# Suction-side pool cleaner for above-ground pools

## Who needs it
Owners of above-ground pools vacuum the floor by hand every week. They want a cleaner that plugs into the skimmer, wanders over the floor and sends the dirt to the pool's own filter. We are a consumer brand and will have it made under contract.

## What it must do
- Run on the pool pump alone: 53 L/min at least, with 0.2 bar of suction at the cleaner.
- Never shut off the pump's flow.
- Cover a flat floor unattended, and work itself free of walls, steps and ladder feet.
- Pass any piece up to 15 mm that reaches its inlet, without jamming.

## What it connects to
- 38 mm (1 1/2 in) cleaner hose, 9.1 m in ten lengths.
- The hose's soft cuff is 46 mm outside and 43 mm long. It fits a 38 mm spigot with a 2° taper.

## Limits
- Without hose: 450 mm wide, so that it passes behind a ladder; 750 mm long, for our carton; 600 mm high, for shallow pools.
- Up to 2 kg dry, with the first hose length.
- People will lift it out by the hose: 100 N.

## Environment and life
- Chlorinated water, sand and full sun.
- Vinyl liner: nothing hard may rest on the floor while it works.
- Three seasons of 120 days, 4 hours a day.

## Owner's care
- Jams cleared and floor-wearing pieces changed without tools.

## Business
- 30,000 a year.
- Cost at the factory gate: 25 USD, packed, with all the hose.

# The design

**Making a step out of 0.2 bar**

The pump gives me 53 L/min, or 0.88 L/s, at 20 kPa. That is 0.00088 × 20,000 = 18 W at the very best. The obvious use is a turbine with a gear train and driven feet. The power would do, but it needs shafts, bearings and gears running in sandy water for 1,440 hours, and 25 USD has to cover 9.1 m of hose as well. Cost rules it out.

The cheaper way is to stop moving water and use the jolt. A valve that shuts the only passage would stop the pump's flow, which the brief forbids. It would also stop the column in the hose: density × flow × length = 0.88 × 9.1 = 8 N s per beat. So I use two tubes side by side and a wedge that shuts one while it opens the other. Each tube is 339 mm long, so a closure gives 0.88 × 0.339 = 0.30 N s. Reaching 0.40 N s would take about 115 mm more tube, and at 45° that brings the cleaner to nearly 750 mm long and 600 mm high, with no slack left.

The tubes lean at 45°. Upright, the jolt would only lift the cleaner; at 45°, 0.21 N s of it pushes forward. I estimate the peak at 17 N and about five full cycles a second, both still to be tested.

The wedge is one loose piece without a pin. It is 25° wide and rocks 14° between two seats in a V, with its nose, 3.5 mm in radius, in a notch. The seats are its end stops. The open gap at the far end of a port is 65.8 mm × 14° in radians = 16 mm, so a 15 mm piece passes. Hard polyurethane of 95 Shore A is there to take the beating and seal on its flat rim without a gasket. Five cycles a second over three seasons make 26 million, which is why I avoid a hinge or a flexing diaphragm; whether wedge and seats last that long has to be tested.

Starting is the doubtful point. I estimate 0.22 N m to lift the wedge off its seat against 0.11 to 0.24 N m holding it. The inlet duct meets the valve off-centre to favour a start, and the water hammer helps once it beats. At the upper figure it wouldn't start, so ports or duct must be reshaped before release until the lift outdoes the hold.

**Staying down without sticking**

The upward part of a 17 N jolt is 12 N, far more than the cleaner weighs in water, so suction must hold it down. A 350 mm skirt sealed to the floor would be pressed down by 0.096 m² × 20 kPa = 1,900 N and never move. The skirt therefore leaks on purpose. Thirty hollow pleats let water in, and a runner under each of thirty fins keeps the edge 1.2 mm off the floor. I estimate 22 to 28 N of hold-down. The fins take the disc to 384 mm, inside the 450 mm limit.

The disc is polyurethane of 80 Shore A. Its 3 mm hub turns freely on a 108 mm neck, so the body can change heading while the disc lies still. I put the friction at about 0.1 N m. The hose pulls at the head, some 365 mm out, so 0.3 N of side drag turns it.

Inside the disc an eight-sided pad of 90 Shore A carries the body. Its channels are 18 mm wide and 15.4 mm high, the tightest point for a 15 mm piece. A 52 × 31 mm duct leads up to the valve. Gaps round the hub and side buttons bleed about an eighth of the flow, so the duct runs at 0.88 × 7/8 over 1,470 mm², or 0.5 m/s. That lifts sand and leaves, but not a 15 mm stone.

**Holding the lean, and turning away**

Plastics weigh little under water, so I set the lean with one steel bar and two foam floats. The bar, 15 × 25 × 75.5 mm, weighs 222 g, or 194 g submerged, and sits 126 mm ahead of the foot's axis. Alone it would tip the cleaner off its pad, whose flat sole ends 63 mm out. The floats, about 69 cm³ together, lift some 66 g at 293 mm. The resultant lies at (194 × 126 − 66 × 293) / 128 = 40 mm. I estimate that the weight of the plastics moves it to 47 mm, still inside the pad.

A free 285 mm wheel at the top rolls along walls. Its lowest point is 313 mm above the floor, so a step or ladder foot passes beneath it. A springy strap bowing 172 mm from the tube axis covers that space.

The hose turns with a flanged spigot of rigid PVC, 38 mm with the 2° taper and three low barbs. The flange runs on a polyethylene washer; acetal would be the usual choice, but chlorine attacks it. The union nut seats on the neck and leaves the flange 0.5 mm of end play, so tightening never clamps the swivel. For the 100 N lift, 1.75 turns of thread with 0.7 mm of overlap give about 209 mm², or 0.5 MPa, where polypropylene yields at some 30 MPa. There are no cables.

**Halves, cores and cement**

At 30,000 a year, injection moulding suits every solid plastic piece; the floats are moulded in polyethylene foam. The body, tubes, collars, head and the two plates are ASA, for sun and for solvent cement. The valve chamber can't be moulded in one piece, since the seats would trap the core, so the body splits on its middle plane and each half draws sideways. A lapped seam and two pins align the halves, and the lower collar hoops their end.

Extruding the twin tube looks cheaper, but its web must stop short of both ends to leave round tubes for the sockets, which means machining every piece. I mould it on cores from each end. Their draft narrows the bore from 31 mm to 27.7 mm in the middle.

The strap, wheel and washer are HDPE, tough and slippery. The nut is polypropylene, which stretches enough to strip its shallow thread off a plain core; that saves an unscrewing mould. The ballast is sawn flat bar, zinc plated, sealed in epoxy and bedded in adhesive. The hose is bought.

**Closing it up, and opening it again**

The bar is bedded in one half and the other half cemented on. Both collars and the floats go on the twin tube, which is cemented into the body. The strap follows, then the head with its socket plate, washer, spigot and nut. From below go the wedge, disc, baffle plate and pad; wheel and hose come last.

Two buttons on the baffle plate latch in windows in the body's sides. Pressed in 2 mm, with about 7 N each by my estimate, they release the plate, and disc and wedge come free. The pad buttons on by eight studs.

**Check against the brief**

- Pump flow: one tube is always open at either end of the wedge's swing, and both by some 8 mm midway, so the layout meets it. Starting and steady beating at 53 L/min and 0.2 bar: to be tested, and the main risk.
- Floor coverage, and getting free of obstacles: to be tested.
- 15 mm debris from the inlet on: to be tested for light pieces, which have a clear way but only 0.4 mm to spare at the tightest place; missed for stones of that size, which the duct doesn't lift. Before release it must narrow from the 52 × 31 mm that it still has in the model until its water outruns such a stone, which sinks at some 0.9 m/s. That takes a section under 0.88 × 7/8 / 0.9 × 1,000 = 856 mm², whose shape has still to be worked out: simply made 16 mm wide, the duct would halve the way into the open port, and simply made 27 mm long, it would fall short of one of the two ports. Whether the wedge still starts behind it, and whether the stone then climbs the tubes, which flow only by turns, the wide head, and the hose at 0.8 m/s, has to be tested. By these figures the hose is too slow where it stands upright: it would take more than 0.9 × 1,134 mm² / 1,000 = 1.02 L/s, or 61 L/min, and the buyer must be asked whether the pumps give that. The pleats are only about 7 mm high at the skirt's edge, so larger pieces reach the inlet only if the soft skirt rides over them.
- Hose fit: met, with a 38 mm spigot and 2° taper, which fills 37.5 mm of the 43 mm cuff.
- Size: met, at 384 of 450 mm wide, 667 of 750 mm long and 517 of 600 mm high.
- Mass: met by estimate, 1.5 of 2 kg with one hose length.
- 100 N lift: to be tested. The thread has ample margin, but the cuff's grip on 0.3 mm barbs is unproven; if it slips, they must stand higher.
- Liner: met; of the cleaner itself, only the soft disc and pad rest on the floor, and the hose end that can lie there is flexible EVA. Out of water the soft disc lets the cleaner sag onto its strap, but the brief's rule is for when it works.
- Three seasons in chlorine, sand and sun: to be tested.
- Care without tools: to be tested. The buttons and studs need no tool, but the forces on them are only estimates.
- 30,000 a year: met as far as the moulding goes, as 2,000 working hours leave 4 minutes a set and a solid piece takes one or two. The time for cementing and assembly has still to be worked out.
- 25 USD: not costed; pieces, hose, assembly and packing must be priced before release. The loose wedge, plain bearings, stripped thread, sawn bar and bought hose serve it.

design.py (build123d, millimetres) builds the pieces and their assembly, and ends with product, the parts list, where each made piece names the folder of its shop programs. Its other words: bodies: what moves as one, the first standing still; joins: how the copies of a body hold; joints: a tree, each at 0 in the pose drawn; holds_by: the pair that keeps a setting, or hand, or load; flexible: thin and springy; stops: copies that meet at the end of a range; order: each copy with the way it comes from, and how far; show: about six seconds of the product at work; yearly: how many are made in a year; spec: the ratings, loads, sizes and flows of such a product; lead: screwed in along its way. Part 1 of 2:

FILE: design.py
"""Twin-tube suction-side pool cleaner.

A station is a distance along the tube axis; a reach is a distance from that axis in the plane of the tubes, positive toward the strap.
Pieces that sit on the tube axis are drawn with z along it and x as the reach.
"""
import math
from functools import cache

from build123d import *


WALL = 2.5
DRAFT = 0.6
SHUT_DRAFT = 3  # on faces where the mould's halves shut on each other
GATE_RELIEF = 0.6  # room for the stub of a gate
SLOPE = 45  # of the tubes to the floor
AXIS_Z = 42  # where the tube axis crosses the axis of the foot

# Twin tube
TUBE_D = 34
TUBE_OFF = 23.5  # each tube's centre from the axis
TUBE_WALL = 1.5  # at the ends
TUBE_START, TUBE_END = 113, 452
CEMENT = 0.1  # gap a side in cemented seats
WEB = 2
WEB_END = 431
LUG = [(171, 0), (175, 6), (181, 6), (196, 0)]  # station, height over the upper tube
LUG_W, LUG_EDGE_R = 4, 6

# Body. Rows: station, centres of the upper and the lower lobe, radius of the lobes, half depth over the waist.
KINK, BODY_TOP = 20, 135
BODY_ROWS = [(KINK, 28, 32, 27, 35), (43, 26.8, 30.3, 25, 32.5), (66, 25.2, 28.2, 23.5, 30.5),
             (89, 24, 26.6, 22, 28.6), (112, TUBE_OFF, 25, 21.3, 27.3), (BODY_TOP, TUBE_OFF, TUBE_OFF, 21, 26.5)]
FOOT_Z, FOOT_X, FOOT_HALF_L, FOOT_HALF_W, FOOT_END_R = 10, -3, 59, 65, 72  # the oval toward which the foot flares
# A raised band runs down each side and round the foot: reach and station of its corners, from the lower collar's end down and back
BAND = [(-22.5, 159), (-28, KINK), (-22, -23), (-43, -60), (-43, -80), (43, -80), (43, KINK), (31, 159)]
BAND_H, BAND_R = 1, 12
FLANGE_Z, FLANGE_R, LUG_R = 23, 63, 69
FLARE = [(62, 25.8), (54, 27.5), (45, 33)]  # radius and height of the blend from flange to foot
HEEL_LUG_R, TOE_LUG_ANGLE = 15, 24
NECK_R, NECK_Z = 54, 19.5
WINDOW_AT, WINDOW_SIDE, WINDOW_R, WINDOW_TILT = (5, 37), 30, 4, 2  # filled by a black button
BOX_START, BOX_END, BOX_REACH, BOX_HALF, BOX_R = 62, 143.5, 85.5, 15.2, 1.5
BOX_STEP = 45.3  # reach of the box's face beside the lower collar
BOX_BLEND = 14  # radius between box and body
PARTITION = [(57.5, 36), (BOX_STEP, 112)]  # wall between the lower port and the ballast
TUBE_STOP, TUBE_RIB = 2, 122.5  # wall that the tubes butt on, and station of the middle one of their three seats
POSTS = [(-41, 27.5), (54, 128)]  # reach, station of the pins that locate the halves
POST_D, PIN_D, PIN_L, PIN_PLAY, PIN_SLOT = 5, 2.3, 4, 0.1, 0.6
LAP_H, LAP_LAND, LAP_T = 2.5, 1.2, 1  # the halves' seam: height of the left one's lip, the right one's wall outside it, the lip's thickness
LAP_PLAY, LAP_END_PLAY = 0.2, 0.6  # room for cement beside the lip, and for the scatter of two mouldings at its ends
SEAM_RELIEF = (0.5, 1.5)  # depth and half width: keeps the seam and its cement off the flapper
HOOP_L, HOOP_WALL = 12, 2  # the end of the body inside the lower collar, which hoops the halves together
BALLAST = (15, 25, 75.5)  # bright flat bar 25 x 15; with the floats it keeps the weight in water over the foot pad
BEDDING, COAT = 0.5, 0.15  # room all round it for coat and adhesive, and for the coat alone
POCKET_REACH, CRADLES = 57, (80, 116)

# Valve
PIVOT = 105
WEDGE, SWING = 25, 14
NOSE_R, FLAPPER_R, FLAPPER_W = 3.5, 74.5, 38
NOTCH_R = NOSE_R + 0.3
SEAT_ANGLE = (WEDGE + SWING) / 2
SEAT_END = 33.5
PORT_START, PORT_END, PORT_HALF = 43, 92, 15
GUIDES, SIDE_PLAY = (35.5, 68, 99), 0.7  # the first rib dams the way round the flapper's cheeks, so that all water passes its face
CHEEK, FLAPPER_WEB, WAVE, WAVES = 6, 6, 1, 6
DIMPLE_D, DIMPLE_PITCH = 6, 11

# Baffle plate
# The water's way: 1860 mm2 under the skirt, 2350 through the pad, 1470 up the duct and 670 past the flapper. Gaps round buttons and hub bleed an eighth of it.
PLATE_AF, PLATE_Z = 128, NECK_Z - WALL
PILOT_RING = (2, 4.5, 0.2)  # thickness, height and play of the ring that centres it in the neck
INLET_HEEL, INLET_TOE, INLET_HALF = -10, 42, 15.5  # the duct from the floor to the valve, at its mouth
DUCT_WALL, DUCT_LIP, DUCT_LEAN, DUCT_H = 2.8, 1.6, 7, 80
RAIL_PLAY = 1.8  # between the duct's rim and the flapper's end: the scatter of three mouldings, and a grain of sand

# Its two buttons, which fill the side windows and latch on their sills
FOOT_SIDE, FOOT_SIDE_R, FOOT_LEAN = (-4, 60.5), 50, 29  # the foot's skin round a window: its crown at the plate's underside, radius and lean
BUTTON_PLAY, BUTTON_R, BUTTON_SUNK = 0.4, 4.8, 0.2
TAB_SUNK, TAB_T, TAB_TOP = 4.6, 2.9, 61  # the spring tab that each hangs on, measured level
SILL_T, CATCH_SLOPE = 3.2, 38
CATCH_PLAY, CATCH_TILT = 0.6, 1  # a button's lower edge clears the tilted sill all along its swing

# Foot pad
PAD_AF, PAD_WALL, PAD_CHAMFER, PAD_OPEN_R = 130, 2.5, 2, 48.5
CHANNEL_W, CHANNEL_H = 18, 15.4
STUD_AT, STUD_D, STUD_HEAD_D, STUD_PLAY = 59, 5, 5.9, 0.1  # a stud in each tread buttons into a cup under the baffle plate
STUD_HEAD_L, STUD_END_PLAY, STUD_LEAD_IN = 3.5, 0.3, 0.5
CUP_D, CUP_DEPTH, CUP_WALL = 8.5, 11, 1.8  # the cups reach far into the treads, so that the soft studs are short and stiff

# Disc
HUB_Z, HUB_T, HUB_R, DISC_PLAY = NECK_Z, 3, 66, 0.5
RING_R, RING_Z, RING_STEP = 76, 21.5, 2
DOME_R, DOME_Z, DOME_STEP, DOME_CROWN = 113, 12.5, 4, 1
DOME_T, SKIRT_ROOT_T = 3, 2.2
SKIRT_R, SKIRT_T, EDGE_LEAN = 175, 1.6, 6
EDGE_GAP, RUNNER = 1.2, (14, 3)  # a runner under each fin holds the skirt off the floor, so that the full flow doesn't pin it down
FINS, RIB_Z, TIP_R, TIP_Z, TIP_LAND = 30, 13.8, 192, 7.2, 1.2
FIN_TOP, FIN_FLANK = 1.8, 7
PLEAT_TOP, PLEAT_FLANK, PLEAT_WALL = 2.8, 17, 1.4
DISC_TURN = 6.5

# Collars and floats: radius of the ends and half depth, at the free end and at the joint
LOWER_COLLAR_END, UPPER_COLLAR_START, HEAD_START = 158, 376, 435
COLLAR_FREE, COLLAR_JOINT = (18.8, 24), BODY_ROWS[-1][3:]
COLLAR_EDGE_R = 1.2
COLLAR_WALL, COLLAR_END_WALL, COLLAR_FILLET = 1.4, 1.6, 0.3
FLOAT_HALF, FLOAT_PLAY = 16, 0.3

# Head. Rows: station, centres of the lobes, their radius, half depth, angle of the crease.
SHOULDER, NUT_START, NECK_END = 457, 507, 516
THREAD_D, THREAD_PITCH, THREAD_DEPTH, THREAD_TURNS, THREAD_PLAY = 55, 3, 0.9, 1.75, 0.2  # moulded cap thread
THREAD_START, THREAD_CREST = NUT_START + 2.4, 0.7
TOOTH_R, TOOTH_H, TOOTH_RAMP = 1.7, 1.3, 30  # the nut rides up it and clicks over it, so that the pulsing doesn't work it loose
NOTCHES, NOTCH_PITCH, NOTCHES_SPARE = 17, 10, 3  # in the nut, degrees apart: all the way that the tooth travels, and three beyond its seat
HEAD_ROWS = [(HEAD_START, TUBE_OFF, 21.4, 28.2, 75), (SHOULDER, TUBE_OFF, 21.1, 27.9, 75), (469, 18.6, 21.8, 27.4, 66),
             (481, 12, 22.7, 26.7, 55), (493, 5, 23.7, 25.8, 45), (505, 0, 25, 25, 45)]
HEAD_BAND = (28, 0.8)  # half width and height of the band that runs out on its shoulder
HEAD_WALLS = (3.7, 3.6, 3.3, 3, 2.8)  # from the shoulder up
SOCKET_L, SOCKET_WALL, DECK_T = 20, 1.5, 3
FLOAT_L = TUBE_END - SOCKET_L - UPPER_COLLAR_START - COLLAR_END_WALL - FLOAT_PLAY  # up to the sockets
RIDGE_H, SPRUE_D = 10, 3.6
DECK = (18.8, 25.2)  # radius of the ends and half depth of the socket plate

# Swivel
SPIGOT_D, SPIGOT_BORE, SPIGOT_L = 38, 33, 60  # 1 1/2 in hose spigot
SPIGOT_FLANGE_D, SPIGOT_FLANGE_T, PILOT_L = 48, 3, 7
JOURNAL_D = 40  # the spigot under nut and wheel; its end stops the cuff clear of the wheel
HOSE_BARBS, HOSE_BARB_PITCH, HOSE_BARB_H = 3, 8, 0.3
SWIVEL_PLAY, SWIVEL_END_PLAY, WASHER_T = 0.3, 0.5, 1.5
GATE_FLAT = SPIGOT_FLANGE_D / 2 - GATE_RELIEF  # on flange and washer, keeps the gates' stubs off the head
SPIGOT_SEAT = NECK_END - SWIVEL_END_PLAY - SPIGOT_FLANGE_T
WASHER_SEAT = SPIGOT_SEAT - WASHER_T
NUT_D, NUT_RIB_D, NUT_RIB_W, NUT_RIBS, NUT_TOP = 59.5, 63, 10, 16, 3

# Deflector wheel: width and height of each member
WHEEL_AT, WHEEL_D, MID_RING_D, WHEEL_TURN = 527, 285, 156, 49
RIM, LATTICE, SPOKES = (6.6, 7.2), (6, 6), 8
LATTICE_EDGE_R, INNER_LOOP_R, OUTER_LOOP_R = 2.4, 13, 8  # the edges of middle ring and spokes, and the corners of the openings
WHEEL_HUB_D, WHEEL_HUB_L, WHEEL_PLAY = 49, 15, 0.5

# Strap: reach of its lower end, of the corner of its bow and of its upper end
STRAP_T, STRAP_W, STRAP_DRAFT = 3.5, 19, 1.1
LOOP_L, LOOP_WALL, LOOP_PLAY = 19, 2.2, 0.3
STRAP_LOW, STRAP_HIGH = BOX_REACH + LOOP_PLAY + STRAP_T / 2, 47.3
STRAP_BENDS = [(STRAP_LOW, 150.5, 30), (202, 308, 82), (STRAP_HIGH, 425, 12)]  # reach, station, radius
TONGUE_W, TONGUE_NOSE, TONGUE_PLAY, TONGUE_BARB, FORK_W = 11.5, 7, 0.15, 1.3, 3.5
FORK_MOUTH = 5.5  # the slit widens toward the tips, which close further than the barbs

# Hose
CUFF_START, CUFF_L, CUFF_D, CUFF_TAPER = WHEEL_AT + WHEEL_HUB_L / 2 + WHEEL_PLAY, 43, 46, 2
CUFF_GRIP = 0.2  # the soft cuff is drawn unstretched, so much a side under the spigot
HOSE_D, HOSE_ROOT_D, HOSE_PITCH = 43, 39.5, 5.2
HOSE_BORE = 38
HOSE_BENDS, HOSE_TURN = [(80, 17), (180, 33), (300, 47)], -11.5  # radius and angle; how far the hose is swung on the swivel
HOSE_COLLAR_D, HOSE_COLLAR_L, HOSE_END_L = 49, 14, 30


def sin(angle):
    return math.sin(math.radians(angle))


def cos(angle):
    return math.cos(math.radians(angle))


def tan(angle):
    return math.tan(math.radians(angle))


def along(station):
    """The place of a piece on the tube axis."""
    return Pos(0, 0, AXIS_Z) * Rot(0, 90 - SLOPE, 0) * Pos(0, 0, station)


def point(station, reach=0.0, y=0.0):
    return list((along(station) * Pos(reach, y, 0)).position)


def level(z):
    """A face of the right body half that is level but for its draft."""
    return Plane((0, 0, z), x_dir=(1, 0, 0), z_dir=(0, sin(DRAFT), cos(DRAFT)))


AXIS = [cos(SLOPE), 0, sin(SLOPE)]
SIDE = Plane((0, 0, AXIS_Z), x_dir=(sin(SLOPE), 0, -cos(SLOPE)), z_dir=(0, -1, 0))  # the body's parting: x is the reach, y the station
TUBES = [(-TUBE_OFF, 0), (TUBE_OFF, 0)]
ON_BASE = (Align.CENTER, Align.CENTER, Align.MIN)
DEEP = 70  # past the deepest point of a body half
SILL_Z = WINDOW_AT[1] - WINDOW_SIDE / 2 * tan(30)
BUTTON_WAIST = SILL_Z + BUTTON_PLAY + BUTTON_R  # the height at which a button is widest
TAB_W = WINDOW_SIDE - 2 * (BUTTON_PLAY + BUTTON_R) / tan(30) + 2 * BUTTON_R + 0.6


def lobed(plane, upper, lower, r, depth, crease=None):
    """The section of body, collars and head: a round lobe over each tube and an arched waist, which is tangent to them unless a crease's angle is given."""
    if crease is None:
        half = (upper + lower) / 2
        waist_r = (half**2 + depth**2 - r**2) / (2 * (depth - r))
        crease = math.degrees(math.atan((waist_r - depth) / half))
    left, right, y = -upper - r * cos(crease), lower + r * cos(crease), r * sin(crease)
    with BuildSketch(plane) as outline:
        with BuildLine():
            ThreePointArc((left, y), (-upper - r, 0), (left, -y))
            ThreePointArc((left, -y), ((left + right) / 2, -depth), (right, -y))
            ThreePointArc((right, -y), (lower + r, 0), (right, y))
            ThreePointArc((right, y), ((left + right) / 2, depth), (left, y))
        make_face()
    return outline.sketch


def oval(z, r, depth):
    """That section round both tubes."""
    return lobed(Plane.XY.offset(z), TUBE_OFF, TUBE_OFF, r, depth)


def seat_reach(station, behind=0.0):
    """Reach of a valve seat's face, or of a line behind it."""
    return (NOTCH_R + behind) / cos(SEAT_ANGLE) + (PIVOT - station) * tan(SEAT_ANGLE)


@cache
def body_form(wall):
    """Valve housing and foot, so far inside their skin."""
    rows = [lobed(Plane(along(station)), upper, lower, r - wall, depth - wall) for station, upper, lower, r, depth in BODY_ROWS]
    off = FOOT_HALF_L - FOOT_END_R
    base = lobed(Plane((FOOT_X, 0, FOOT_Z)), off, off, FOOT_END_R - wall, FOOT_HALF_W - wall)
    with BuildPart() as form:
        loft(rows)
        loft([base, rows[0]], ruled=True)
    return form.part


def band_outline(plane):
    with BuildSketch(plane) as outline:
        Polygon(*BAND, align=None)
        fillet(outline.vertices().sort_by_distance(BAND[2])[0], BAND_R)
    return outline.sketch


def body_box():
    """Half of the ballast box, solid."""
    with BuildPart() as box:
        with BuildSketch(SIDE):
            Polygon((TUBE_OFF, BOX_START), (BOX_REACH, BOX_START), (BOX_REACH, BOX_END), (BOX_STEP, BOX_END),
                    (BOX_STEP, BODY_TOP - 0.5), (TUBE_OFF, BODY_TOP - 0.5), align=None)
        extrude(amount=BOX_HALF, taper=DRAFT)
        side, foot, back, top = (box.faces().sort_by(Axis((0, 0, 0), way))[-1] for way in (SIDE.z_dir, -SIDE.y_dir, SIDE.x_dir, SIDE.y_dir))
        fillet([edge for a, b in ((side, foot), (side, back), (side, top), (back, foot), (back, top)) for edge in a.edges() if edge in b.edges()], BOX_R)
    return box.part


def box_blend():
    """The fillet between the box's side and the lower lobe, sunk a little into both."""
    sections, side = [], BOX_HALF - 0.1
    for station, _, lower, r, _ in [(BOX_START + BOX_R, *BODY_ROWS[2][1:]), *BODY_ROWS[3:-1], (BODY_TOP - 1, *BODY_ROWS[-1][1:])]:
        r -= 0.1
        turn = math.degrees(math.asin((side + BOX_BLEND) / (r + BOX_BLEND)))
        on_lobe, on_box = (lower + r * cos(turn), -r * sin(turn)), (lower + (r + BOX_BLEND) * cos(turn), -side)
        with BuildSketch(Plane(along(station))) as section:
            with BuildLine():
                RadiusArc(on_lobe, on_box, BOX_BLEND)
                Polyline(on_box, (on_lobe[0], 1 - side), on_lobe)
            make_face()
        sections.append(section.sketch)
    with BuildPart() as blend:
        loft(sections)
    return blend.part


def hoop_section(station, wall=0.0):
    """The body's end inside the lower collar; with a wall, the room in it, whose ends lie within the tubes' sockets."""
    r, depth = collar_size((LOWER_COLLAR_END - station) / (LOWER_COLLAR_END - BODY_TOP), COLLAR_WALL + CEMENT)
    return lobed(Plane(along(station)), TUBE_OFF, TUBE_OFF, TUBE_D / 2 - 1 if wall else r, depth - wall)


@cache
def body_loop():
    """Half of the loop on the box that takes the strap, before it is slotted."""
    with BuildPart() as loop:
        with BuildSketch(SIDE):
            with Locations((BOX_REACH - WALL, BODY_TOP)):
                Rectangle(WALL + STRAP_T + 2 * LOOP_PLAY + LOOP_WALL, LOOP_L, align=(Align.MIN, Align.MAX))
        extrude(amount=TONGUE_W / 2 + LOOP_PLAY + 4, taper=SHUT_DRAFT)
    return loop.part


@cache
def body_skin():
    """The right body half, solid."""
    with BuildPart() as flange:
        with BuildSketch(Plane.XZ):
            with BuildLine():
                Polyline(FLARE[-1], (0, FLARE[-1][1]), (0, FLANGE_Z - 1), (LUG_R + 1, FLANGE_Z - 1), (LUG_R + 1, FLANGE_Z + WALL - 0.7), FLARE[0])
                ThreePointArc(*FLARE)
            make_face()
        revolve(axis=Axis.Z)
        with BuildSketch():
            Circle(LUG_R)
            Polygon((0, 0), (DEEP, -DEEP * tan(TOE_LUG_ANGLE)), (DEEP, DEEP * tan(TOE_LUG_ANGLE)), align=None, mode=Mode.INTERSECT)
            Polygon((LUG_R * cos(TOE_LUG_ANGLE), LUG_R * sin(TOE_LUG_ANGLE)), (0, FLANGE_R / 1.2), (0, -FLANGE_R / 1.2),
                    (LUG_R * cos(TOE_LUG_ANGLE), -LUG_R * sin(TOE_LUG_ANGLE)), align=None)
            Circle(FLANGE_R)
            with Locations((HEEL_LUG_R - LUG_R, 0)):
                Circle(HEEL_LUG_R)
        extrude(amount=DEEP, mode=Mode.INTERSECT)
    with BuildPart() as skin:
        add(body_form(-BAND_H))
        extrude(band_outline(SIDE), amount=DEEP, dir=SIDE.z_dir, taper=1, mode=Mode.INTERSECT)
        add(body_form(0))
        add(flange.part)
        split(bisect_by=level(FLANGE_Z))
        with BuildSketch(Plane.XZ):  # neck, with a lead-in for the disc
            Polygon((0, NECK_Z - 0.5), (NECK_R - 0.8, NECK_Z - 0.5), (NECK_R, NECK_Z + 0.9), (NECK_R, FLANGE_Z + 1), (0, FLANGE_Z + 1), align=None)
        revolve(axis=Axis.Z)
        split(bisect_by=level(NECK_Z))
        split(bisect_by=Plane(along(BODY_TOP) * Rot(DRAFT, 0, 0)), keep=Keep.BOTTOM)
        loft([hoop_section(BODY_TOP - 1), hoop_section(BODY_TOP + HOOP_L + 1)], ruled=True)
        split(bisect_by=Plane(along(BODY_TOP + HOOP_L) * Rot(DRAFT, 0, 0)), keep=Keep.BOTTOM)
        split(bisect_by=SIDE)  # two lapped and cemented halves, so that seats and ports draw from a mould
        add(body_box())
        add(box_blend())
        add(body_loop())
    return skin.part


def pocket_outline():
    """Reach and station of the corners of the ballast's pocket."""
    far, start, end = BOX_REACH - WALL, BOX_START + WALL, BOX_END - WALL
    return [(POCKET_REACH, start), (far, start), (far, end), (BOX_STEP + WALL, end), (BOX_STEP + WALL, PARTITION[1][1])]


@cache
def body_room():
    """All that is hollow in the right body half: inlet, valve chamber, ports, sockets and ballast pocket"""
    far, stop, floor = BOX_REACH - WALL, TUBE_START - 2 * CEMENT - TUBE_STOP, SEAT_END + WALL
    with BuildSketch(SIDE) as bays:
        # Inlet and valve chamber, with the notch for the flapper's nose
        nose = PIVOT + NOTCH_R * sin(SEAT_ANGLE)
        Polygon((-far, -far), (far, -far), (far, SEAT_END), (seat_reach(SEAT_END), SEAT_END), (seat_reach(nose), nose),
                (-seat_reach(nose), nose), (-seat_reach(SEAT_END), SEAT_END), (-far, SEAT_END), align=None)
        with Locations((0, PIVOT)):
            Circle(NOTCH_R)
        # The two ports behind the seats
        Polygon((-far, floor), (-seat_reach(floor, WALL), floor), (-seat_reach(stop, WALL), stop), (-far, stop), align=None)
        Polygon((seat_reach(floor, WALL), floor), PARTITION[0], (BOX_STEP, stop), (seat_reach(stop, WALL), stop), align=None)
        # Bays between the ribs that carry the tubes
        for start, end in ((TUBE_START + TUBE_STOP, TUBE_RIB), (TUBE_RIB + WALL, BODY_TOP - WALL)):
            Polygon((-far, start), (BOX_STEP, start), (BOX_STEP, end), (-far, end), align=None)
        with Locations((0, TUBE_START + TUBE_STOP)):  # cores out the wall over the notch
            Rectangle(2 * TUBE_OFF - TUBE_D - 2 * TUBE_WALL, 2 * WALL)
    with BuildPart() as bay_room:
        extrude(bays.sketch, amount=DEEP, dir=SIDE.z_dir, taper=DRAFT)
    with BuildPart() as mouth:
        Cylinder(NECK_R - WALL, 2 * DEEP)
        split(bisect_by=Plane(Pos(0, 0, FLANGE_Z + WALL + 1.3) * Rot(DRAFT, 0, 0)), keep=Keep.BOTTOM)
    with BuildPart() as hoop_room:
        loft([hoop_section(station, HOOP_WALL) for station in (BODY_TOP - 1, BODY_TOP + HOOP_L + 4)], ruled=True)
        split(bisect_by=Plane(along(BODY_TOP) * Rot(-DRAFT, 0, 0)))
    with BuildPart() as room:
        add(body_form(WALL))
        split(bisect_by=level(FLANGE_Z + WALL))
        add(mouth.part)
        with BuildSketch(SIDE):
            Polygon((TUBE_OFF, BOX_START + WALL), (far, BOX_START + WALL), (far, BODY_TOP), (TUBE_OFF, BODY_TOP), align=None)
        extrude(amount=BOX_HALF - WALL, taper=DRAFT)
        add(bay_room.part, mode=Mode.INTERSECT)
        # Windows in the seats
        with BuildSketch(SIDE):
            Polygon(*[(side * seat_reach(s, 2 * WALL), s) for side, s in ((-1, PORT_START), (1, PORT_START), (1, PORT_END), (-1, PORT_END))], align=None)
        extrude(amount=PORT_HALF, taper=DRAFT)
        # Relief along the seam, across both seats and the notch
        with BuildSketch(SIDE):
            Polygon(*[(side * seat_reach(s, SEAM_RELIEF[0]), s) for side, s in ((-1, SEAT_END - 1), (1, SEAT_END - 1), (1, PIVOT + 1), (-1, PIVOT + 1))], align=None)
            with Locations((0, PIVOT)):
                Circle(NOTCH_R + SEAM_RELIEF[0] + 0.1)
        extrude(amount=SEAM_RELIEF[1])
        # Bores and sockets for the tubes
        for station, d in ((stop - 1, TUBE_D - 2 * TUBE_WALL), (stop + TUBE_STOP, TUBE_D + 2 * CEMENT)):
            with BuildSketch(Plane(along(station))):
                with Locations(*TUBES):
                    Circle(d / 2)
            extrude(amount=BODY_TOP + HOOP_L + 4 - station)
        add(hoop_room.part)
        # Ballast pocket with two cradle ribs, and two pads that the bar lies on
        with BuildSketch(SIDE):
            Polygon(*pocket_outline(), align=None)
            with Locations(*[(far - BALLAST[0] - 2 * BEDDING, station) for station in CRADLES]):
                Rectangle(far - BOX_STEP, 0.7 * WALL, align=(Align.MAX, Align.CENTER), mode=Mode.SUBTRACT)
        extrude(amount=BALLAST[1] / 2 + BEDDING, taper=DRAFT)
        with BuildSketch(SIDE.offset(BALLAST[1] / 2 + COAT)):
            with Locations(*[(far - BALLAST[0] / 2 - BEDDING, station) for station in CRADLES]):
                Rectangle(BALLAST[0] - WALL, 2 * WALL)
        extrude(amount=BEDDING, mode=Mode.SUBTRACT)
        # Ribs that guide the flapper's sides, and posts for the pins
        with BuildSketch(SIDE.offset(FLAPPER_W / 2 + SIDE_PLAY)):
            for station in GUIDES:
                with Locations((0, station)):
                    Rectangle(2 * seat_reach(station, WALL / 2), 0.6 * WALL)
        extrude(amount=FLAPPER_W / 2, taper=-DRAFT, mode=Mode.SUBTRACT)
        with Locations(SIDE):
            with Locations(*POSTS):
                Cone(POST_D / 2, POST_D / 2 + BODY_ROWS[0][3] * tan(DRAFT), BODY_ROWS[0][3], align=ON_BASE, mode=Mode.SUBTRACT)
        split(bisect_by=SIDE)
    return room.part


@cache
def body_slot():
    """The strap's slot in the loop on the box."""
    with BuildPart() as slot:
        with BuildSketch(SIDE):
            with Locations((STRAP_LOW, BODY_TOP)):
                Rectangle(STRAP_T + 2 * LOOP_PLAY, 3 * LOOP_L)
        extrude(amount=TONGUE_W / 2 + TONGUE_PLAY, taper=DRAFT)
        add(body_loop(), mode=Mode.INTERSECT)
    return slot.part


def triangle(play, low_r):
    """The outline of a side window, or of what lies in it with so much play."""
    with BuildSketch(Plane.XZ.offset(FLANGE_R)) as outline:
        with Locations(WINDOW_AT):
            RegularPolygon(WINDOW_SIDE / 2 / cos(30) - 2 * play, 3, rotation=90 + WINDOW_TILT)
        fillet(outline.vertices().sort_by(Axis.Y)[-1], WINDOW_R - play)
        fillet(outline.vertices().sort_by(Axis.Y)[:2], low_r)
    return outline.sketch


@cache
def body_window():
    """The triangular window through the side of the foot, for a button of the baffle plate."""
    with BuildPart() as window:
        extrude(triangle(-0.25, WINDOW_R), amount=BODY_ROWS[0][3] + WALL - FLANGE_R, taper=1)
    return window.part


@cache
def body_shell():
    """The right body half, hollow."""
    with BuildPart() as shell:
        add(body_skin())
        for hollow in (body_window(), body_room(), body_slot()):
            add(hollow, mode=Mode.SUBTRACT)
    return shell.part


def pin_holes():
    """A round hole for one of the left half's pins and a slot for the other, which takes up the scatter of their distance"""
    (x0, y0), (x1, y1) = POSTS
    d = PIN_D + 2 * PIN_PLAY
    with BuildPart() as holes:
        with BuildSketch(SIDE):
            with Locations(POSTS[0]):
                Circle(d / 2)
            with Locations(POSTS[1]):
                SlotOverall(d + PIN_SLOT, d, rotation=math.degrees(math.atan2(y1 - y0, x1 - x0)))
        extrude(amount=PIN_L + 1, taper=DRAFT)
    return holes.part


def lap(outer, inner, height, short=0.0):
    """Strips along the seam, between two depths under the skin: up the heel and the back, along the underside and all round the ballast"""
    def heel(wall):
        foot = SIDE.to_local_coords(Vector(FOOT_X - FOOT_HALF_L + wall, 0, FOOT_Z))
        return foot + (Vector(back(wall)[0]) - foot) * (FLANGE_Z + 2 * WALL + short - FOOT_Z) / (point(KINK, back(wall)[0][0])[2] - FOOT_Z)

    def back(wall):
        return [(wall - upper - r, station) for station, upper, _, r, _ in BODY_ROWS]

    def underside(wall):
        return [(lower + r - wall, station) for station, _, lower, r, _ in BODY_ROWS]

    with BuildSketch() as strips:
        for side, start, end in ((back, -DEEP, TUBE_START - TUBE_STOP - 1), (underside, SEAT_END + WALL + 1, BOX_START - 1)):
            with BuildSketch():
                with BuildLine():
                    for wall in (outer, inner):
                        Spline(*side(wall))
                    Line(side(outer)[-1], side(inner)[-1])
                    Polyline(side(outer)[0], *([heel(outer), heel(inner)] if side is back else []), side(inner)[0])
                make_face()
                with Locations((0, start + short)):
                    Rectangle(2 * BOX_REACH, end - start - 2 * short, align=(Align.CENTER, Align.MIN), mode=Mode.INTERSECT)
        with BuildSketch():
            pocket = Polygon(*pocket_outline(), align=None, mode=Mode.PRIVATE)
            offset(pocket, WALL - outer, kind=Kind.INTERSECTION)
            add(offset(pocket, WALL - inner, kind=Kind.INTERSECTION, mode=Mode.PRIVATE), mode=Mode.SUBTRACT)
    with BuildPart() as strip:
        extrude(SIDE * strips.sketch, amount=height, dir=SIDE.z_dir)
    return strip.part


@cache
def lap_rebate():
    """Takes the left half's lip, with room for the cement"""
    return lap(LAP_LAND, WALL + 0.4, LAP_H + LAP_PLAY)


@cache
def make_body_right():
    with BuildPart() as half:
        add(body_shell())
        add(pin_holes(), mode=Mode.SUBTRACT)
        add(lap_rebate(), mode=Mode.SUBTRACT)
    return half.part


@cache
def make_body_left():
    with BuildPart() as half:
        add(mirror(body_shell(), Plane.XZ, mode=Mode.PRIVATE))
        with Locations(SIDE):  # pins with a lead-in
            with Locations(*POSTS):
                Cylinder(PIN_D / 2, PIN_L, align=ON_BASE)
        chamfer(half.edges().group_by(Axis.Y)[0], 0.4)
        add(lap(LAP_LAND + LAP_PLAY, LAP_LAND + LAP_PLAY + LAP_T, LAP_H, LAP_END_PLAY))
    return half.part


def make_ballast():
    with BuildPart() as ballast:
        Box(*BALLAST)
    return ballast.part


@cache
def make_flapper():
    """A wedge with two cheeks and a wavy web; the origin is the middle of its nose"""
    half, cheek_y = WEDGE / 2, FLAPPER_W / 2 - CHEEK
    side = math.sqrt(FLAPPER_R**2 - NOSE_R**2)
    nose = (NOSE_R * cos(half), NOSE_R * sin(half))
    corner = (nose[0] + side * sin(half), nose[1] - side * cos(half))
    start, end = -NOSE_R, -FLAPPER_R + CHEEK + 1
    with BuildPart() as flapper:
        with BuildSketch(Plane.XZ):
            with BuildLine():
                ThreePointArc(nose, (0, NOSE_R), (-nose[0], nose[1]))
                ThreePointArc(corner, (0, -FLAPPER_R), (-corner[0], corner[1]))
                Line(nose, corner)
                Line((-nose[0], nose[1]), (-corner[0], corner[1]))
            make_face()
        extrude(amount=FLAPPER_W / 2 + 1, both=True)
        # Cheeks, drafted from the middle plane
        with BuildSketch(Plane.XY.offset(NOSE_R + 1)):
            edge = FLAPPER_W / 2 - FLAPPER_R * tan(1)
            Polygon((FLAPPER_R, -edge), (FLAPPER_R, edge), (0, FLAPPER_W / 2), (-FLAPPER_R, edge), (-FLAPPER_R, -edge), (0, -FLAPPER_W / 2), align=None)
        extrude(amount=-2 * FLAPPER_R, mode=Mode.INTERSECT)
        # A pocket in each face, down to the web
        with BuildPart(mode=Mode.SUBTRACT):
            with BuildSketch(Plane.YZ):
                with Locations((0, (start + end) / 2)):
                    RectangleRounded(2 * cheek_y, start - end, 2)
            extrude(amount=FLAPPER_W / 2, both=True, taper=-1)
            with BuildSketch(Plane.XZ):
                wave = [(WAVE * (k % 2 * 2 - 1) * (k > 0), start + 1 + (end - start - 2) * k / WAVES) for k in range(WAVES + 1)]
                Polygon(*[(x - FLAPPER_WEB / 2, z) for x, z in wave], *[(x + FLAPPER_WEB / 2, z) for x, z in wave[::-1]], align=None)
            extrude(amount=FLAPPER_W / 2, both=True, mode=Mode.SUBTRACT)
        # Six dimples in the wide end
        for lean in (-half / 2, half / 2):
            with Locations(Rot(0, lean, 0) * Pos(0, 0, -FLAPPER_R - 2 * DIMPLE_D + 0.4)):
                with GridLocations(0, DIMPLE_PITCH, 1, 3):
                    Sphere(2 * DIMPLE_D, rotation=(90, 0, 0), mode=Mode.SUBTRACT)
    return flapper.part


def octagon(z, across_flats, corner_r):
    with BuildSketch(Plane.XY.offset(z)) as outline:
        RegularPolygon(across_flats / 2, 8, major_radius=False, rotation=22.5)
        fillet(outline.vertices(), corner_r)
    return outline.sketch


def duct_section(z, wall=0.0):
    """The inlet duct at a height, so far outside its bore."""
    rise = z - CHANNEL_H
    heel, toe = INLET_HEEL + rise * tan(DUCT_LEAN) - wall, INLET_TOE - rise * tan(DRAFT) + wall
    with BuildSketch(Plane.XY.offset(z)) as outline:
        with Locations(((heel + toe) / 2, 0)):
            RectangleRounded(toe - heel, 2 * (INLET_HALF - rise * tan(DRAFT) + wall), 1 + wall / 2)
    return outline.sketch


@cache
def duct(start, wall=0.0):
    """The duct, solid. Its rim stops short of the seats and follows the flapper's end, which it keeps in the notch."""
    with BuildPart() as solid:
        loft([duct_section(z, wall) for z in (start, CHANNEL_H + DUCT_H)], ruled=True)
        split(bisect_by=Plane(along(SEAT_END - 1.5)), keep=Keep.BOTTOM)
        with Locations(along(PIVOT).position):
            Cylinder(FLAPPER_R + RAIL_PLAY, DEEP, rotation=(90, 0, 0), mode=Mode.SUBTRACT)
    return solid.part


def foot_side(sunk):
    """The foot round the right window, so far inside its skin: a leaning cylinder."""
    with BuildPart() as side:
        with BuildSketch(Plane.XY.offset(PLATE_Z)):
            with Locations((FOOT_SIDE[0], FOOT_SIDE_R - FOOT_SIDE[1])):
                Circle(FOOT_SIDE_R - sunk)
        extrude(amount=DEEP, dir=(0, sin(FOOT_LEAN), cos(FOOT_LEAN)))
    return side.part


def tab_strip(start, end):
    """The breadth of the right tab between two heights, from the duct's wall outward."""
    with BuildPart() as strip:
        with BuildSketch(Plane.XZ.offset(INLET_HALF + 1)):
            with Locations((WINDOW_AT[0], start)):
                Trapezoid(TAB_W + 2 * (BUTTON_WAIST - start) * tan(SHUT_DRAFT), end - start, 90 - SHUT_DRAFT, align=(Align.CENTER, Align.MIN))
        extrude(amount=FLANGE_R)
    return strip.part


@cache
def tab_room():
    """The room behind the right tab, in the back of its button and down through the plate."""
    roof = TAB_TOP - WALL
    with BuildPart() as hollow:
        with BuildSketch(Plane.XZ):
            with Locations((WINDOW_AT[0], SILL_Z - 2)):
                Trapezoid(TAB_W - 2 * WALL, TAB_W - WALL, 70, align=(Align.CENTER, Align.MIN))
        extrude(amount=FLANGE_R)
        add(foot_side(BUTTON_SUNK + TAB_T), mode=Mode.INTERSECT)
    with BuildPart() as room:
        add(foot_side(TAB_SUNK + TAB_T))
        add(hollow.part)
        add(tab_strip(PLATE_Z, roof), mode=Mode.INTERSECT)
        split(bisect_by=Plane((0, -INLET_HALF - DUCT_WALL + (TAB_TOP + 5 - CHANNEL_H) * tan(DRAFT), TAB_TOP), z_dir=(0, -cos(DRAFT), -sin(DRAFT))))
    return room.part


@cache
def tab_window():
    """The room under the right button, down through the plate, where the foot pad covers it."""
    with BuildPart() as window:
        add(tab_strip(PLATE_Z, BUTTON_WAIST))
        add(foot_side(BUTTON_SUNK), mode=Mode.INTERSECT)
        with Locations((0, 0, PLATE_Z)):
            Cone(NECK_R + DISC_PLAY, NECK_R + DISC_PLAY - DEEP * tan(SHUT_DRAFT), DEEP, align=ON_BASE, mode=Mode.INTERSECT)
        split(bisect_by=Plane.XZ.offset(INLET_HALF + 2 * DUCT_WALL))
    return window.part


@cache
def tab():
    """The right tab hangs from the duct, with the button at its end. The button's lower edge is sloped along the way that it swings,
    so that a pull on the plate runs straight up the tab and doesn't free it; finger and thumb do, by 2 mm and about 7 N each."""
    sill_r, sill_y = FOOT_SIDE_R - SILL_T, FOOT_SIDE_R - FOOT_SIDE[1] + (SILL_Z - PLATE_Z) * tan(FOOT_LEAN)
    with BuildPart() as button:
        extrude(triangle(BUTTON_PLAY, BUTTON_R), amount=INLET_HALF + 2 * DUCT_WALL - FLANGE_R)
        add(foot_side(BUTTON_SUNK), mode=Mode.INTERSECT)
        with Locations(Pos(FOOT_SIDE[0], sill_y, SILL_Z + CATCH_PLAY - 1) * Rot(0, -CATCH_TILT, 0)):
            Cone(sill_r - 1 / tan(CATCH_SLOPE), sill_r + (WINDOW_SIDE - 1) / tan(CATCH_SLOPE), WINDOW_SIDE, align=ON_BASE, mode=Mode.INTERSECT)
    with BuildPart() as spring:
        add(tab_strip(BUTTON_WAIST, TAB_TOP))
        add(foot_side(TAB_SUNK), mode=Mode.INTERSECT)
        add(button.part)
    return spring.part


def both_sides(right):
    return [right, mirror(right, Plane.XZ, mode=Mode.PRIVATE)]


def studs(z):
    """The places of the foot pad's studs."""
    return [Rot(0, 0, 22.5 + 45 * k) * Pos(STUD_AT, 0, z) for k in range(8)]


def cup_rooms():
    """The insides of the cups under the baffle plate"""
    with BuildPart() as rooms:
        with Locations(*studs(NECK_Z - CUP_DEPTH)):
            Cone(CUP_D / 2, CUP_D / 2 + CUP_DEPTH * tan(2), CUP_DEPTH, align=ON_BASE)
    return rooms.part


@cache
def make_baffle_plate():
    """Closes the foot, ducts the water from the floor to the valve, keeps the flapper in its notch and is the lower flange of the disc's groove.
    Only the faces of its buttons show."""
    ring_t, ring_h, ring_play = PILOT_RING
    ring_r, ring_top, cup_h = NECK_R - WALL - ring_play, NECK_Z + ring_h, CUP_DEPTH + CUP_WALL - WALL
    hole_r = STUD_D / 2 + STUD_PLAY
    with BuildPart() as plate:
        extrude(octagon(PLATE_Z, PLATE_AF, 8), amount=WALL, taper=1)
        chamfer(plate.edges().group_by(Axis.Z)[-1], 0.4)
        # Recess under the gates of the body's halves
        with BuildSketch(Plane.XY.offset(NECK_Z)):
            with Locations((NECK_R, 0)):
                RectangleRounded(WALL + ring_t / 2, 4 * WALL, 0.5, align=(Align.MAX, Align.CENTER))
        extrude(amount=-GATE_RELIEF, mode=Mode.SUBTRACT)
        # Ring that centres it in the neck
        with BuildSketch(Plane.XZ):
            Polygon((ring_r - ring_t, NECK_Z - 1), (ring_r, NECK_Z - 1), (ring_r - 0.05, ring_top - 1), (ring_r - 0.7, ring_top), (ring_r - ring_t + 0.1, ring_top), align=None)
        revolve(axis=Axis.Z)
        # Cups for the foot pad's studs, each with a funnel through its floor
        with Locations(*studs(PLATE_Z - cup_h)):
            Cone(CUP_D / 2 + CUP_WALL - cup_h * tan(3), CUP_D / 2 + CUP_WALL, cup_h, align=ON_BASE)
            Cone(hole_r + STUD_LEAD_IN, hole_r, CUP_WALL, align=ON_BASE, mode=Mode.SUBTRACT)
        add(cup_rooms(), mode=Mode.SUBTRACT)
        add(both_sides(tab_window()), mode=Mode.SUBTRACT)
        # The duct meets the valve aslant and off its axis, so that the flapper starts by itself; its mouth keys the foot pad
        add(duct(PLATE_Z, DUCT_WALL))
        extrude(duct_section(PLATE_Z, DUCT_LIP), amount=CHANNEL_H - PLATE_Z, taper=5)
        add(both_sides(tab()))
        add([duct(CHANNEL_H), *both_sides(tab_room())], mode=Mode.SUBTRACT)
    return plate.part


@cache
def pad_channels():
    """The channels between the treads of the foot pad, the open middle where they meet, and the hole for the duct's mouth."""
    with BuildPart() as channels:
        Cone(PAD_OPEN_R + CHANNEL_H * tan(3), PAD_OPEN_R, CHANNEL_H, align=ON_BASE)
        for k in range(4):
            with BuildSketch(Plane.XZ.rotated((0, 0, 45 * k))):
                Trapezoid(CHANNEL_W + 2 * CHANNEL_H * tan(4), CHANNEL_H, 86, align=(Align.CENTER, Align.MIN))
            extrude(amount=PAD_AF, both=True)
        extrude(duct_section(PLATE_Z, DUCT_LIP + 0.3), amount=CHANNEL_H - PLATE_Z, taper=-3)
    return channels.part


@cache
def make_foot_pad():
    """Eight-sided sole with a tall channel to each side"""
    seat = NECK_Z - CUP_DEPTH + STUD_END_PLAY
    with BuildPart() as pad:
        extrude(octagon(0, PAD_AF + 2 * PLATE_Z * tan(1), 9), amount=PLATE_Z, taper=1)
        chamfer(pad.edges().group_by(Axis.Z)[0], PAD_CHAMFER)
        add(pad_channels(), mode=Mode.SUBTRACT)
        # The eight treads are hollow from above
        with BuildSketch(Plane.XY.offset(PLATE_Z)) as hollows:
            RegularPolygon(PAD_AF / 2 - PAD_WALL + 0.3, 8, major_radius=False, rotation=22.5)
            Circle(PAD_OPEN_R + PAD_WALL, mode=Mode.SUBTRACT)
            with PolarLocations(0, 4, angular_range=180):
                Rectangle(PAD_AF, CHANNEL_W + 2 * PAD_WALL, mode=Mode.SUBTRACT)
            fillet(hollows.vertices(), 2)
        extrude(amount=PAD_WALL - PLATE_Z, taper=2, mode=Mode.SUBTRACT)
        # A barbed stud stands in each
        with Locations(*studs(PAD_WALL)):
            Cylinder(STUD_D / 2, seat - PAD_WALL, align=ON_BASE)
        with Locations(*studs(seat)):
            Cone(STUD_HEAD_D / 2, STUD_D / 2 - 0.5, STUD_HEAD_L, align=ON_BASE)
    return pad.part


def disc_rib(top, flank, start, below=0.0):
    """A straight rib along x whose ridge falls toward the fin tips."""
    fall, high = (RIB_Z - TIP_Z) / (TIP_R - DOME_R), RIB_Z + 1
    with BuildPart() as rib:
        with BuildSketch(Plane.YZ.offset(start)):
            with Locations((0, RIB_Z - below - (start - DOME_R) * fall)):
                Trapezoid(top + 2 * high * tan(flank), high, 90 - flank, align=(Align.CENTER, Align.MAX))
        extrude(amount=math.hypot(1, fall) * (TIP_R - start), dir=(1, 0, -fall))
    return rib.part


@cache
def disc_underside():
    """The room under the dome, the skirt and the fin tips, in the pleats and between the runners."""
    with BuildPart() as tunnels:
        with PolarLocations(0, FINS, start_angle=180 / FINS):
            add(disc_rib(1, PLEAT_FLANK - 2, DOME_R + DOME_STEP + 1, PLEAT_WALL))
        Cone(SKIRT_R + RIB_Z * tan(EDGE_LEAN), SKIRT_R - RIB_Z * tan(EDGE_LEAN), 2 * RIB_Z, mode=Mode.INTERSECT)
    with BuildPart() as tip_wedge:
        with BuildSketch():
            with Locations((SKIRT_R, 0)):
                Rectangle(TIP_R + 2 - SKIRT_R, 3 * FIN_TOP, align=(Align.MIN, Align.CENTER))
        extrude(amount=TIP_Z, taper=5)
        split(bisect_by=Plane((SKIRT_R + 0.5, 0, 0), z_dir=(TIP_Z - TIP_LAND, 0, SKIRT_R + 0.5 - TIP_R)))
    with BuildPart() as runner:
        with BuildSketch():
            with Locations((SKIRT_R - 2 - RUNNER[0] / 2, 0)):
                SlotOverall(*RUNNER)
        extrude(amount=3 * EDGE_GAP, taper=-FIN_FLANK)
    with BuildPart() as room:
        with BuildSketch(Plane.XZ):
            with BuildLine():
                hole_r, ring, edge = NECK_R + DISC_PLAY, (RING_R - 1, RING_Z - RING_STEP - DOME_T), (DOME_R - DOME_T / 2, DOME_Z - DOME_T)
                Polyline(ring, (RING_R - DOME_T, HUB_Z - 0.8), (RING_R - 2 * DOME_T, HUB_Z), (hole_r + 0.1, HUB_Z), (hole_r, HUB_Z + HUB_T), (0, HUB_Z + HUB_T), (0, -RIB_Z),
                         (TIP_R + 5, -RIB_Z), (TIP_R + 5, 0), (TIP_R + 3, EDGE_GAP), (SKIRT_R - 0.5, EDGE_GAP),
                         (DOME_R + DOME_STEP - DOME_T / 2, DOME_Z - DOME_STEP - SKIRT_ROOT_T), edge)
                SagittaArc(ring, edge, DOME_CROWN)
            make_face()
        revolve(axis=Axis.Z)
        add(tunnels.part)
        with PolarLocations(0, FINS):
            add(tip_wedge.part)
            add(runner.part, mode=Mode.SUBTRACT)
    return room.part


@cache
def disc_top():
    """Dome, skirt, pleats and fins, solid to below the floor."""
    with BuildPart() as disc:
        with BuildSketch(Plane.XZ):
            with BuildLine():
                ring, edge = (RING_R + 0.8, RING_Z - RING_STEP), (DOME_R, DOME_Z)
                Polyline(ring, (RING_R - 0.8, RING_Z), (HUB_R, HUB_Z + HUB_T), (0, HUB_Z + HUB_T), (0, -1), (SKIRT_R + 1, -1),
                         (SKIRT_R + 1, EDGE_GAP + SKIRT_T), (DOME_R + DOME_STEP, DOME_Z - DOME_STEP), edge)
                SagittaArc(ring, edge, DOME_CROWN)
            make_face()
        revolve(axis=Axis.Z)
        with PolarLocations(0, FINS, start_angle=180 / FINS):
            add(disc_rib(PLEAT_TOP, PLEAT_FLANK, DOME_R - 1))
        Cone(SKIRT_R + 2 * RING_Z * tan(EDGE_LEAN), SKIRT_R - 2 * RING_Z * tan(EDGE_LEAN), 4 * RING_Z, mode=Mode.INTERSECT)
        with PolarLocations(0, FINS):
            add(disc_rib(FIN_TOP, FIN_FLANK, DOME_R - 1))
    return disc.part


@cache
def make_pleated_disc():
    with BuildPart() as disc:
        add(disc_top())
        add(disc_underside(), mode=Mode.SUBTRACT)
    return disc.part


@cache
def tube_bores():
    """The bores of both tubes, drafted from each end to the middle"""
    length, r = TUBE_END - TUBE_START, TUBE_D / 2 - TUBE_WALL
    with BuildPart() as bores:
        for centre, _ in TUBES:
            with BuildSketch(Plane.XZ):
                with Locations((centre, 0)):
                    Polygon((0, 0), (r, 0), (r - length / 2 * tan(0.55), length / 2), (r, length), (0, length), align=None)
            revolve(axis=Axis((centre, 0, 0), (0, 0, 1)))
    return bores.part


@cache
def make_twin_tube():
    with BuildPart() as tubes:
        with BuildSketch():
            with Locations(*TUBES):
                Circle(TUBE_D / 2)
        extrude(amount=TUBE_END - TUBE_START)
        chamfer(tubes.edges().filter_by(GeomType.CIRCLE), 0.4)
        with Locations((0, 0, BODY_TOP + 1 - TUBE_START)):
            Box(2 * TUBE_OFF, WEB, WEB_END - BODY_TOP - 1, align=ON_BASE)
        with BuildSketch(Plane.XZ) as lug:
            Polygon(*[(-TUBE_OFF - TUBE_D / 2 - (height or -0.5), station - TUBE_START) for station, height in LUG[::-1]], align=None)
            fillet(lug.vertices().group_by(Axis.X)[0], LUG_EDGE_R)
        extrude(amount=LUG_W / 2, both=True)
        add(tube_bores(), mode=Mode.SUBTRACT)
    return tubes.part


def tube_opening(z):
    """The outline of the twin tube in the end wall of a collar"""
    with BuildSketch(Plane.XY.offset(z)) as opening:
        with Locations(*TUBES):
            Circle(TUBE_D / 2 + CEMENT)
        Rectangle(2 * TUBE_OFF, WEB + 4 * CEMENT)
    return opening.sketch


def collar_size(part_way, wall=0.0):
    """Radius of the ends and half depth of a collar, from its free end (0) to its joint (1)."""
    return [free + (joint - free) * part_way - wall for free, joint in zip(COLLAR_FREE, COLLAR_JOINT)]


@cache
def lower_collar_room():
    length = LOWER_COLLAR_END - BODY_TOP
    with BuildPart() as room:
        loft([oval(0, *collar_size(1, COLLAR_WALL)), oval(length - COLLAR_END_WALL, *collar_size(COLLAR_END_WALL / length, COLLAR_WALL))], ruled=True)
        fillet(room.edges().group_by(Axis.Z)[-1], COLLAR_FILLET)
        extrude(tube_opening(0), amount=length)
    return room.part


@cache
def make_lower_collar():
    length = LOWER_COLLAR_END - BODY_TOP
    with BuildPart() as ring:
        loft([oval(0, *COLLAR_JOINT), oval(length, *COLLAR_FREE)], ruled=True)
        fillet(ring.edges().group_by(Axis.Z)[-1], COLLAR_EDGE_R)
    with BuildPart() as collar:
        # The body's band runs on over it
        loft([oval(0, *collar_size(1, -BAND_H)), oval(length, *collar_size(0, -BAND_H))], ruled=True)
        fillet(collar.edges().group_by(Axis.Z)[-1], COLLAR_EDGE_R)
        extrude(band_outline(Plane.XZ.shift_origin((0, 0, -BODY_TOP))), amount=DEEP, both=True, mode=Mode.INTERSECT)
        add(ring.part)
        add(lower_collar_room(), mode=Mode.SUBTRACT)
    return collar.part


@cache
def upper_collar_room():
    length = HEAD_START - UPPER_COLLAR_START
    with BuildPart() as room:
        loft([oval(COLLAR_END_WALL, *collar_size(COLLAR_END_WALL / length, COLLAR_WALL)), oval(length, *collar_size(1, COLLAR_WALL))], ruled=True)
        fillet(room.edges().group_by(Axis.Z)[0], COLLAR_FILLET)
        extrude(tube_opening(0), amount=length)
    return room.part

@cache
def make_upper_collar():
    with BuildPart() as collar:
        loft([oval(0, *COLLAR_FREE), oval(HEAD_START - UPPER_COLLAR_START, *COLLAR_JOINT)], ruled=True)
        fillet(collar.edges().group_by(Axis.Z)[0], COLLAR_EDGE_R)
        add(upper_collar_room(), mode=Mode.SUBTRACT)
    return collar.part


@cache
def make_float():
    """Fills one groove of the twin tube inside the upper collar, and runs on between the sockets in the head's mouth"""
    collar_l, tail_l = HEAD_START - UPPER_COLLAR_START, SOCKET_L - FLOAT_PLAY

    def skin(z):
        return collar_size((z + COLLAR_END_WALL) / collar_l, COLLAR_WALL + FLOAT_PLAY)

    def groove(r):
        with BuildSketch(Plane.XY.offset(FLOAT_L)) as outline:
            with Locations((0, WEB / 2 + FLOAT_PLAY)):
                Rectangle(2 * FLOAT_HALF, TUBE_D, align=(Align.CENTER, Align.MIN))
            with Locations(*TUBES):
                Circle(r + FLOAT_PLAY, mode=Mode.SUBTRACT)
        return outline.sketch

    with BuildPart() as tail:
        loft([oval(z, *[size - (z - FLOAT_L) * tan(1) for size in skin(FLOAT_L)]) for z in (FLOAT_L, FLOAT_L + tail_l)], ruled=True)
        extrude(groove(TUBE_D / 2 + CEMENT + SOCKET_WALL), amount=tail_l, taper=1, mode=Mode.INTERSECT)
    with BuildPart() as block:
        loft([oval(z, *skin(z)) for z in (0, FLOAT_L)], ruled=True)
        extrude(groove(TUBE_D / 2), amount=-FLOAT_L, taper=1, mode=Mode.INTERSECT)
        add(tail.part)
    return block.part


@cache
def make_socket_plate():
    """Closes the head and takes the tubes' ends; the origin is where they stop"""
    bore_r, socket_r = TUBE_D / 2 - TUBE_WALL, TUBE_D / 2 + CEMENT
    with BuildPart() as plate:
        loft([oval(0, *DECK), oval(DECK_T, *[size - DECK_T * tan(1) for size in DECK])], ruled=True)
        for centre, _ in TUBES:
            with BuildSketch(Plane.XZ):
                with Locations((centre, 0)):
                    mouth = socket_r + SOCKET_L * tan(DRAFT)
                    Polygon((socket_r, 0), (mouth, 0.4 - SOCKET_L), (mouth + 0.3, -SOCKET_L), (socket_r + SOCKET_WALL - SOCKET_L * tan(DRAFT), -SOCKET_L),
                            (socket_r + SOCKET_WALL, 0), align=None)
            revolve(axis=Axis((centre, 0, 0), (0, 0, 1)))
        with Locations(*TUBES):
            Cone(bore_r, bore_r - DECK_T * tan(3), DECK_T, align=ON_BASE, mode=Mode.SUBTRACT)
        # Ridge that turns both streams toward the outlet, with a seat for the sprue
        with BuildSketch(Plane.XY.offset(DECK_T)):
            SlotOverall(TUBE_D + 6, WALL + 0.5, rotation=90)
        extrude(amount=RIDGE_H, taper=4)
        with Locations((0, 0, DECK_T)):
            Cone(SPRUE_D / 2 + RIDGE_H * tan(1.5), SPRUE_D / 2, RIDGE_H, align=ON_BASE)
    return plate.part


def head_section(row, wall=0.0, moved_to=None):
    station, off, r, depth, crease = row
    return lobed(Plane.XY.offset((moved_to or station) - HEAD_START), off, off, r - wall, depth - wall, crease)


def thread_ridge(z, root_r, crest_r):
    """The ridge of the swivel's right-hand thread, with 30 degree flanks and a drafted crest, sunk a little into its wall"""
    sunk = root_r + math.copysign(0.3, root_r - crest_r)
    crest, root = THREAD_CREST / 2, THREAD_CREST / 2 + abs(sunk - crest_r) * tan(30)
    with BuildPart() as ridge:
        with BuildLine():
            Helix(THREAD_PITCH, THREAD_TURNS * THREAD_PITCH, root_r, center=(0, 0, z))
        with BuildSketch(Plane.XZ):
            Polygon((sunk, z - root), (crest_r + crest * tan(3), z - crest), (crest_r - crest * tan(3), z + crest), (sunk, z + root), align=None)
        sweep(is_frenet=True)
    return ridge.part


@cache
def head_room():
    """Mouth, chamber and strap slot of the head, up to the ledge that carries the washer"""
    deck_top, ledge = TUBE_END + DECK_T - HEAD_START, WASHER_SEAT - WALL
    with BuildPart() as room:
        loft([oval(z, *[size + CEMENT + (deck_top - DECK_T - z) * tan(1) for size in DECK]) for z in (0, deck_top)], ruled=True)
        stations = [TUBE_END + DECK_T, *[row[0] for row in HEAD_ROWS[2:-1]], ledge]
        loft([head_section(*size) for size in zip(HEAD_ROWS[1:], HEAD_WALLS, stations)])
        with Locations((0, 0, ledge - HEAD_START)):
            Cylinder(SPIGOT_D / 2 + SWIVEL_PLAY, WALL, align=ON_BASE)
        with BuildSketch():
            with Locations((STRAP_HIGH, 0)):
                Rectangle(STRAP_T + 2 * LOOP_PLAY + 0.3, TONGUE_W + 2 * (TONGUE_PLAY + LOOP_L * tan(DRAFT)))
        extrude(amount=LOOP_L, taper=DRAFT)
    return room.part


@cache
def make_head():
    neck, end, seat = HEAD_ROWS[-1][0] - HEAD_START, NECK_END - HEAD_START, WASHER_SEAT - HEAD_START
    bore_r, root_r = SPIGOT_FLANGE_D / 2 + SWIVEL_PLAY, THREAD_D / 2 - THREAD_DEPTH
    with BuildPart() as band:
        loft([head_section(row, wall) for row, wall in zip(HEAD_ROWS, (-HEAD_BAND[1], -HEAD_BAND[1] / 2, HEAD_BAND[1]))], ruled=True)
        with BuildSketch(Plane.XZ):
            Trapezoid(2 * HEAD_BAND[0], neck, 88, align=(Align.CENTER, Align.MIN))
        extrude(amount=DEEP, both=True, mode=Mode.INTERSECT)
    with BuildPart() as head:
        loft([head_section(row) for row in HEAD_ROWS[:2]], ruled=True)
        loft([head_section(row) for row in HEAD_ROWS[1:]])
        add(band.part)
        # Threaded neck, with the seat of the swivel
        with BuildSketch(Plane.XZ):
            Polygon((0, neck), (HEAD_ROWS[-1][2], neck), (root_r, NUT_START - HEAD_START), (root_r, end - 0.3), (root_r - 0.3, end), (bore_r + 0.4, end),
                    (bore_r + 0.1, end - 0.3), (bore_r, seat), (0, seat), align=None)
        revolve(axis=Axis.Z)
        add(thread_ridge(THREAD_START - HEAD_START, root_r, THREAD_D / 2))
        with Locations((0, -root_r, NUT_START - HEAD_START + 0.1)):
            Cone(TOOTH_R, TOOTH_R - TOOTH_H * tan(TOOTH_RAMP), TOOTH_H, align=ON_BASE)
        # Loop for the strap
        with BuildSketch():
            with Locations((STRAP_HIGH + STRAP_T / 2 + LOOP_PLAY + LOOP_WALL, 0)):
                Rectangle(TONGUE_W, TONGUE_W + 2 * (LOOP_PLAY + LOOP_WALL) + 0.6, align=(Align.MAX, Align.CENTER))
        extrude(amount=LOOP_L, taper=DRAFT)
        add(head_room(), mode=Mode.SUBTRACT)
    return head.part


def make_swivel_washer():
    with BuildPart() as washer:
        with BuildSketch():
            Circle(SPIGOT_FLANGE_D / 2)
            Circle(SPIGOT_D / 2 + SWIVEL_PLAY, mode=Mode.SUBTRACT)
        extrude(amount=WASHER_T)
        split(bisect_by=Plane.YZ.offset(GATE_FLAT), keep=Keep.BOTTOM)
    return washer.part


def journal_r(station):
    """Radius of the spigot's drafted journal."""
    return JOURNAL_D / 2 + (CUFF_START - station) * tan(0.5)


def barbed_end(start, length):
    """The outline (radius, z) of a tapered 38 mm hose end, from its shoulder to its chamfered tip."""
    def at(z, proud=0.0):
        return SPIGOT_D / 2 - z * tan(CUFF_TAPER / 2) + proud, start + z

    roots = [(k + 0.5) * HOSE_BARB_PITCH for k in range(HOSE_BARBS)]
    barbs = [corner for z in roots for corner in (at(z), at(z + 0.1, HOSE_BARB_H), at(z + 1, HOSE_BARB_H), at(z + HOSE_BARB_PITCH / 2))]
    return [at(0), *barbs, at(length - 1), at(length, -0.7)]


@cache
def make_hose_spigot():
    """The origin is on the face that bears on the washer"""
    r, flange_r, bore_r, shoulder = SPIGOT_D / 2, SPIGOT_FLANGE_D / 2, SPIGOT_BORE / 2, CUFF_START - SPIGOT_SEAT
    with BuildPart() as spigot:
        with BuildSketch(Plane.XZ):
            Polygon((bore_r + 0.3, -PILOT_L), (r - 0.6, -PILOT_L), (r - 0.1, 0.5 - PILOT_L), (r, 0), (flange_r, 0), (flange_r - 0.1, SPIGOT_FLANGE_T),
                    (journal_r(SPIGOT_SEAT + SPIGOT_FLANGE_T), SPIGOT_FLANGE_T), (JOURNAL_D / 2, shoulder), *barbed_end(shoulder, SPIGOT_L - shoulder),
                    (bore_r + 0.3 - (SPIGOT_L + PILOT_L) * tan(DRAFT), SPIGOT_L), align=None)
        revolve(axis=Axis.Z)
        split(bisect_by=Plane((GATE_FLAT, 0, 0), z_dir=(cos(2), 0, sin(2))), keep=Keep.BOTTOM)
    return spigot.part
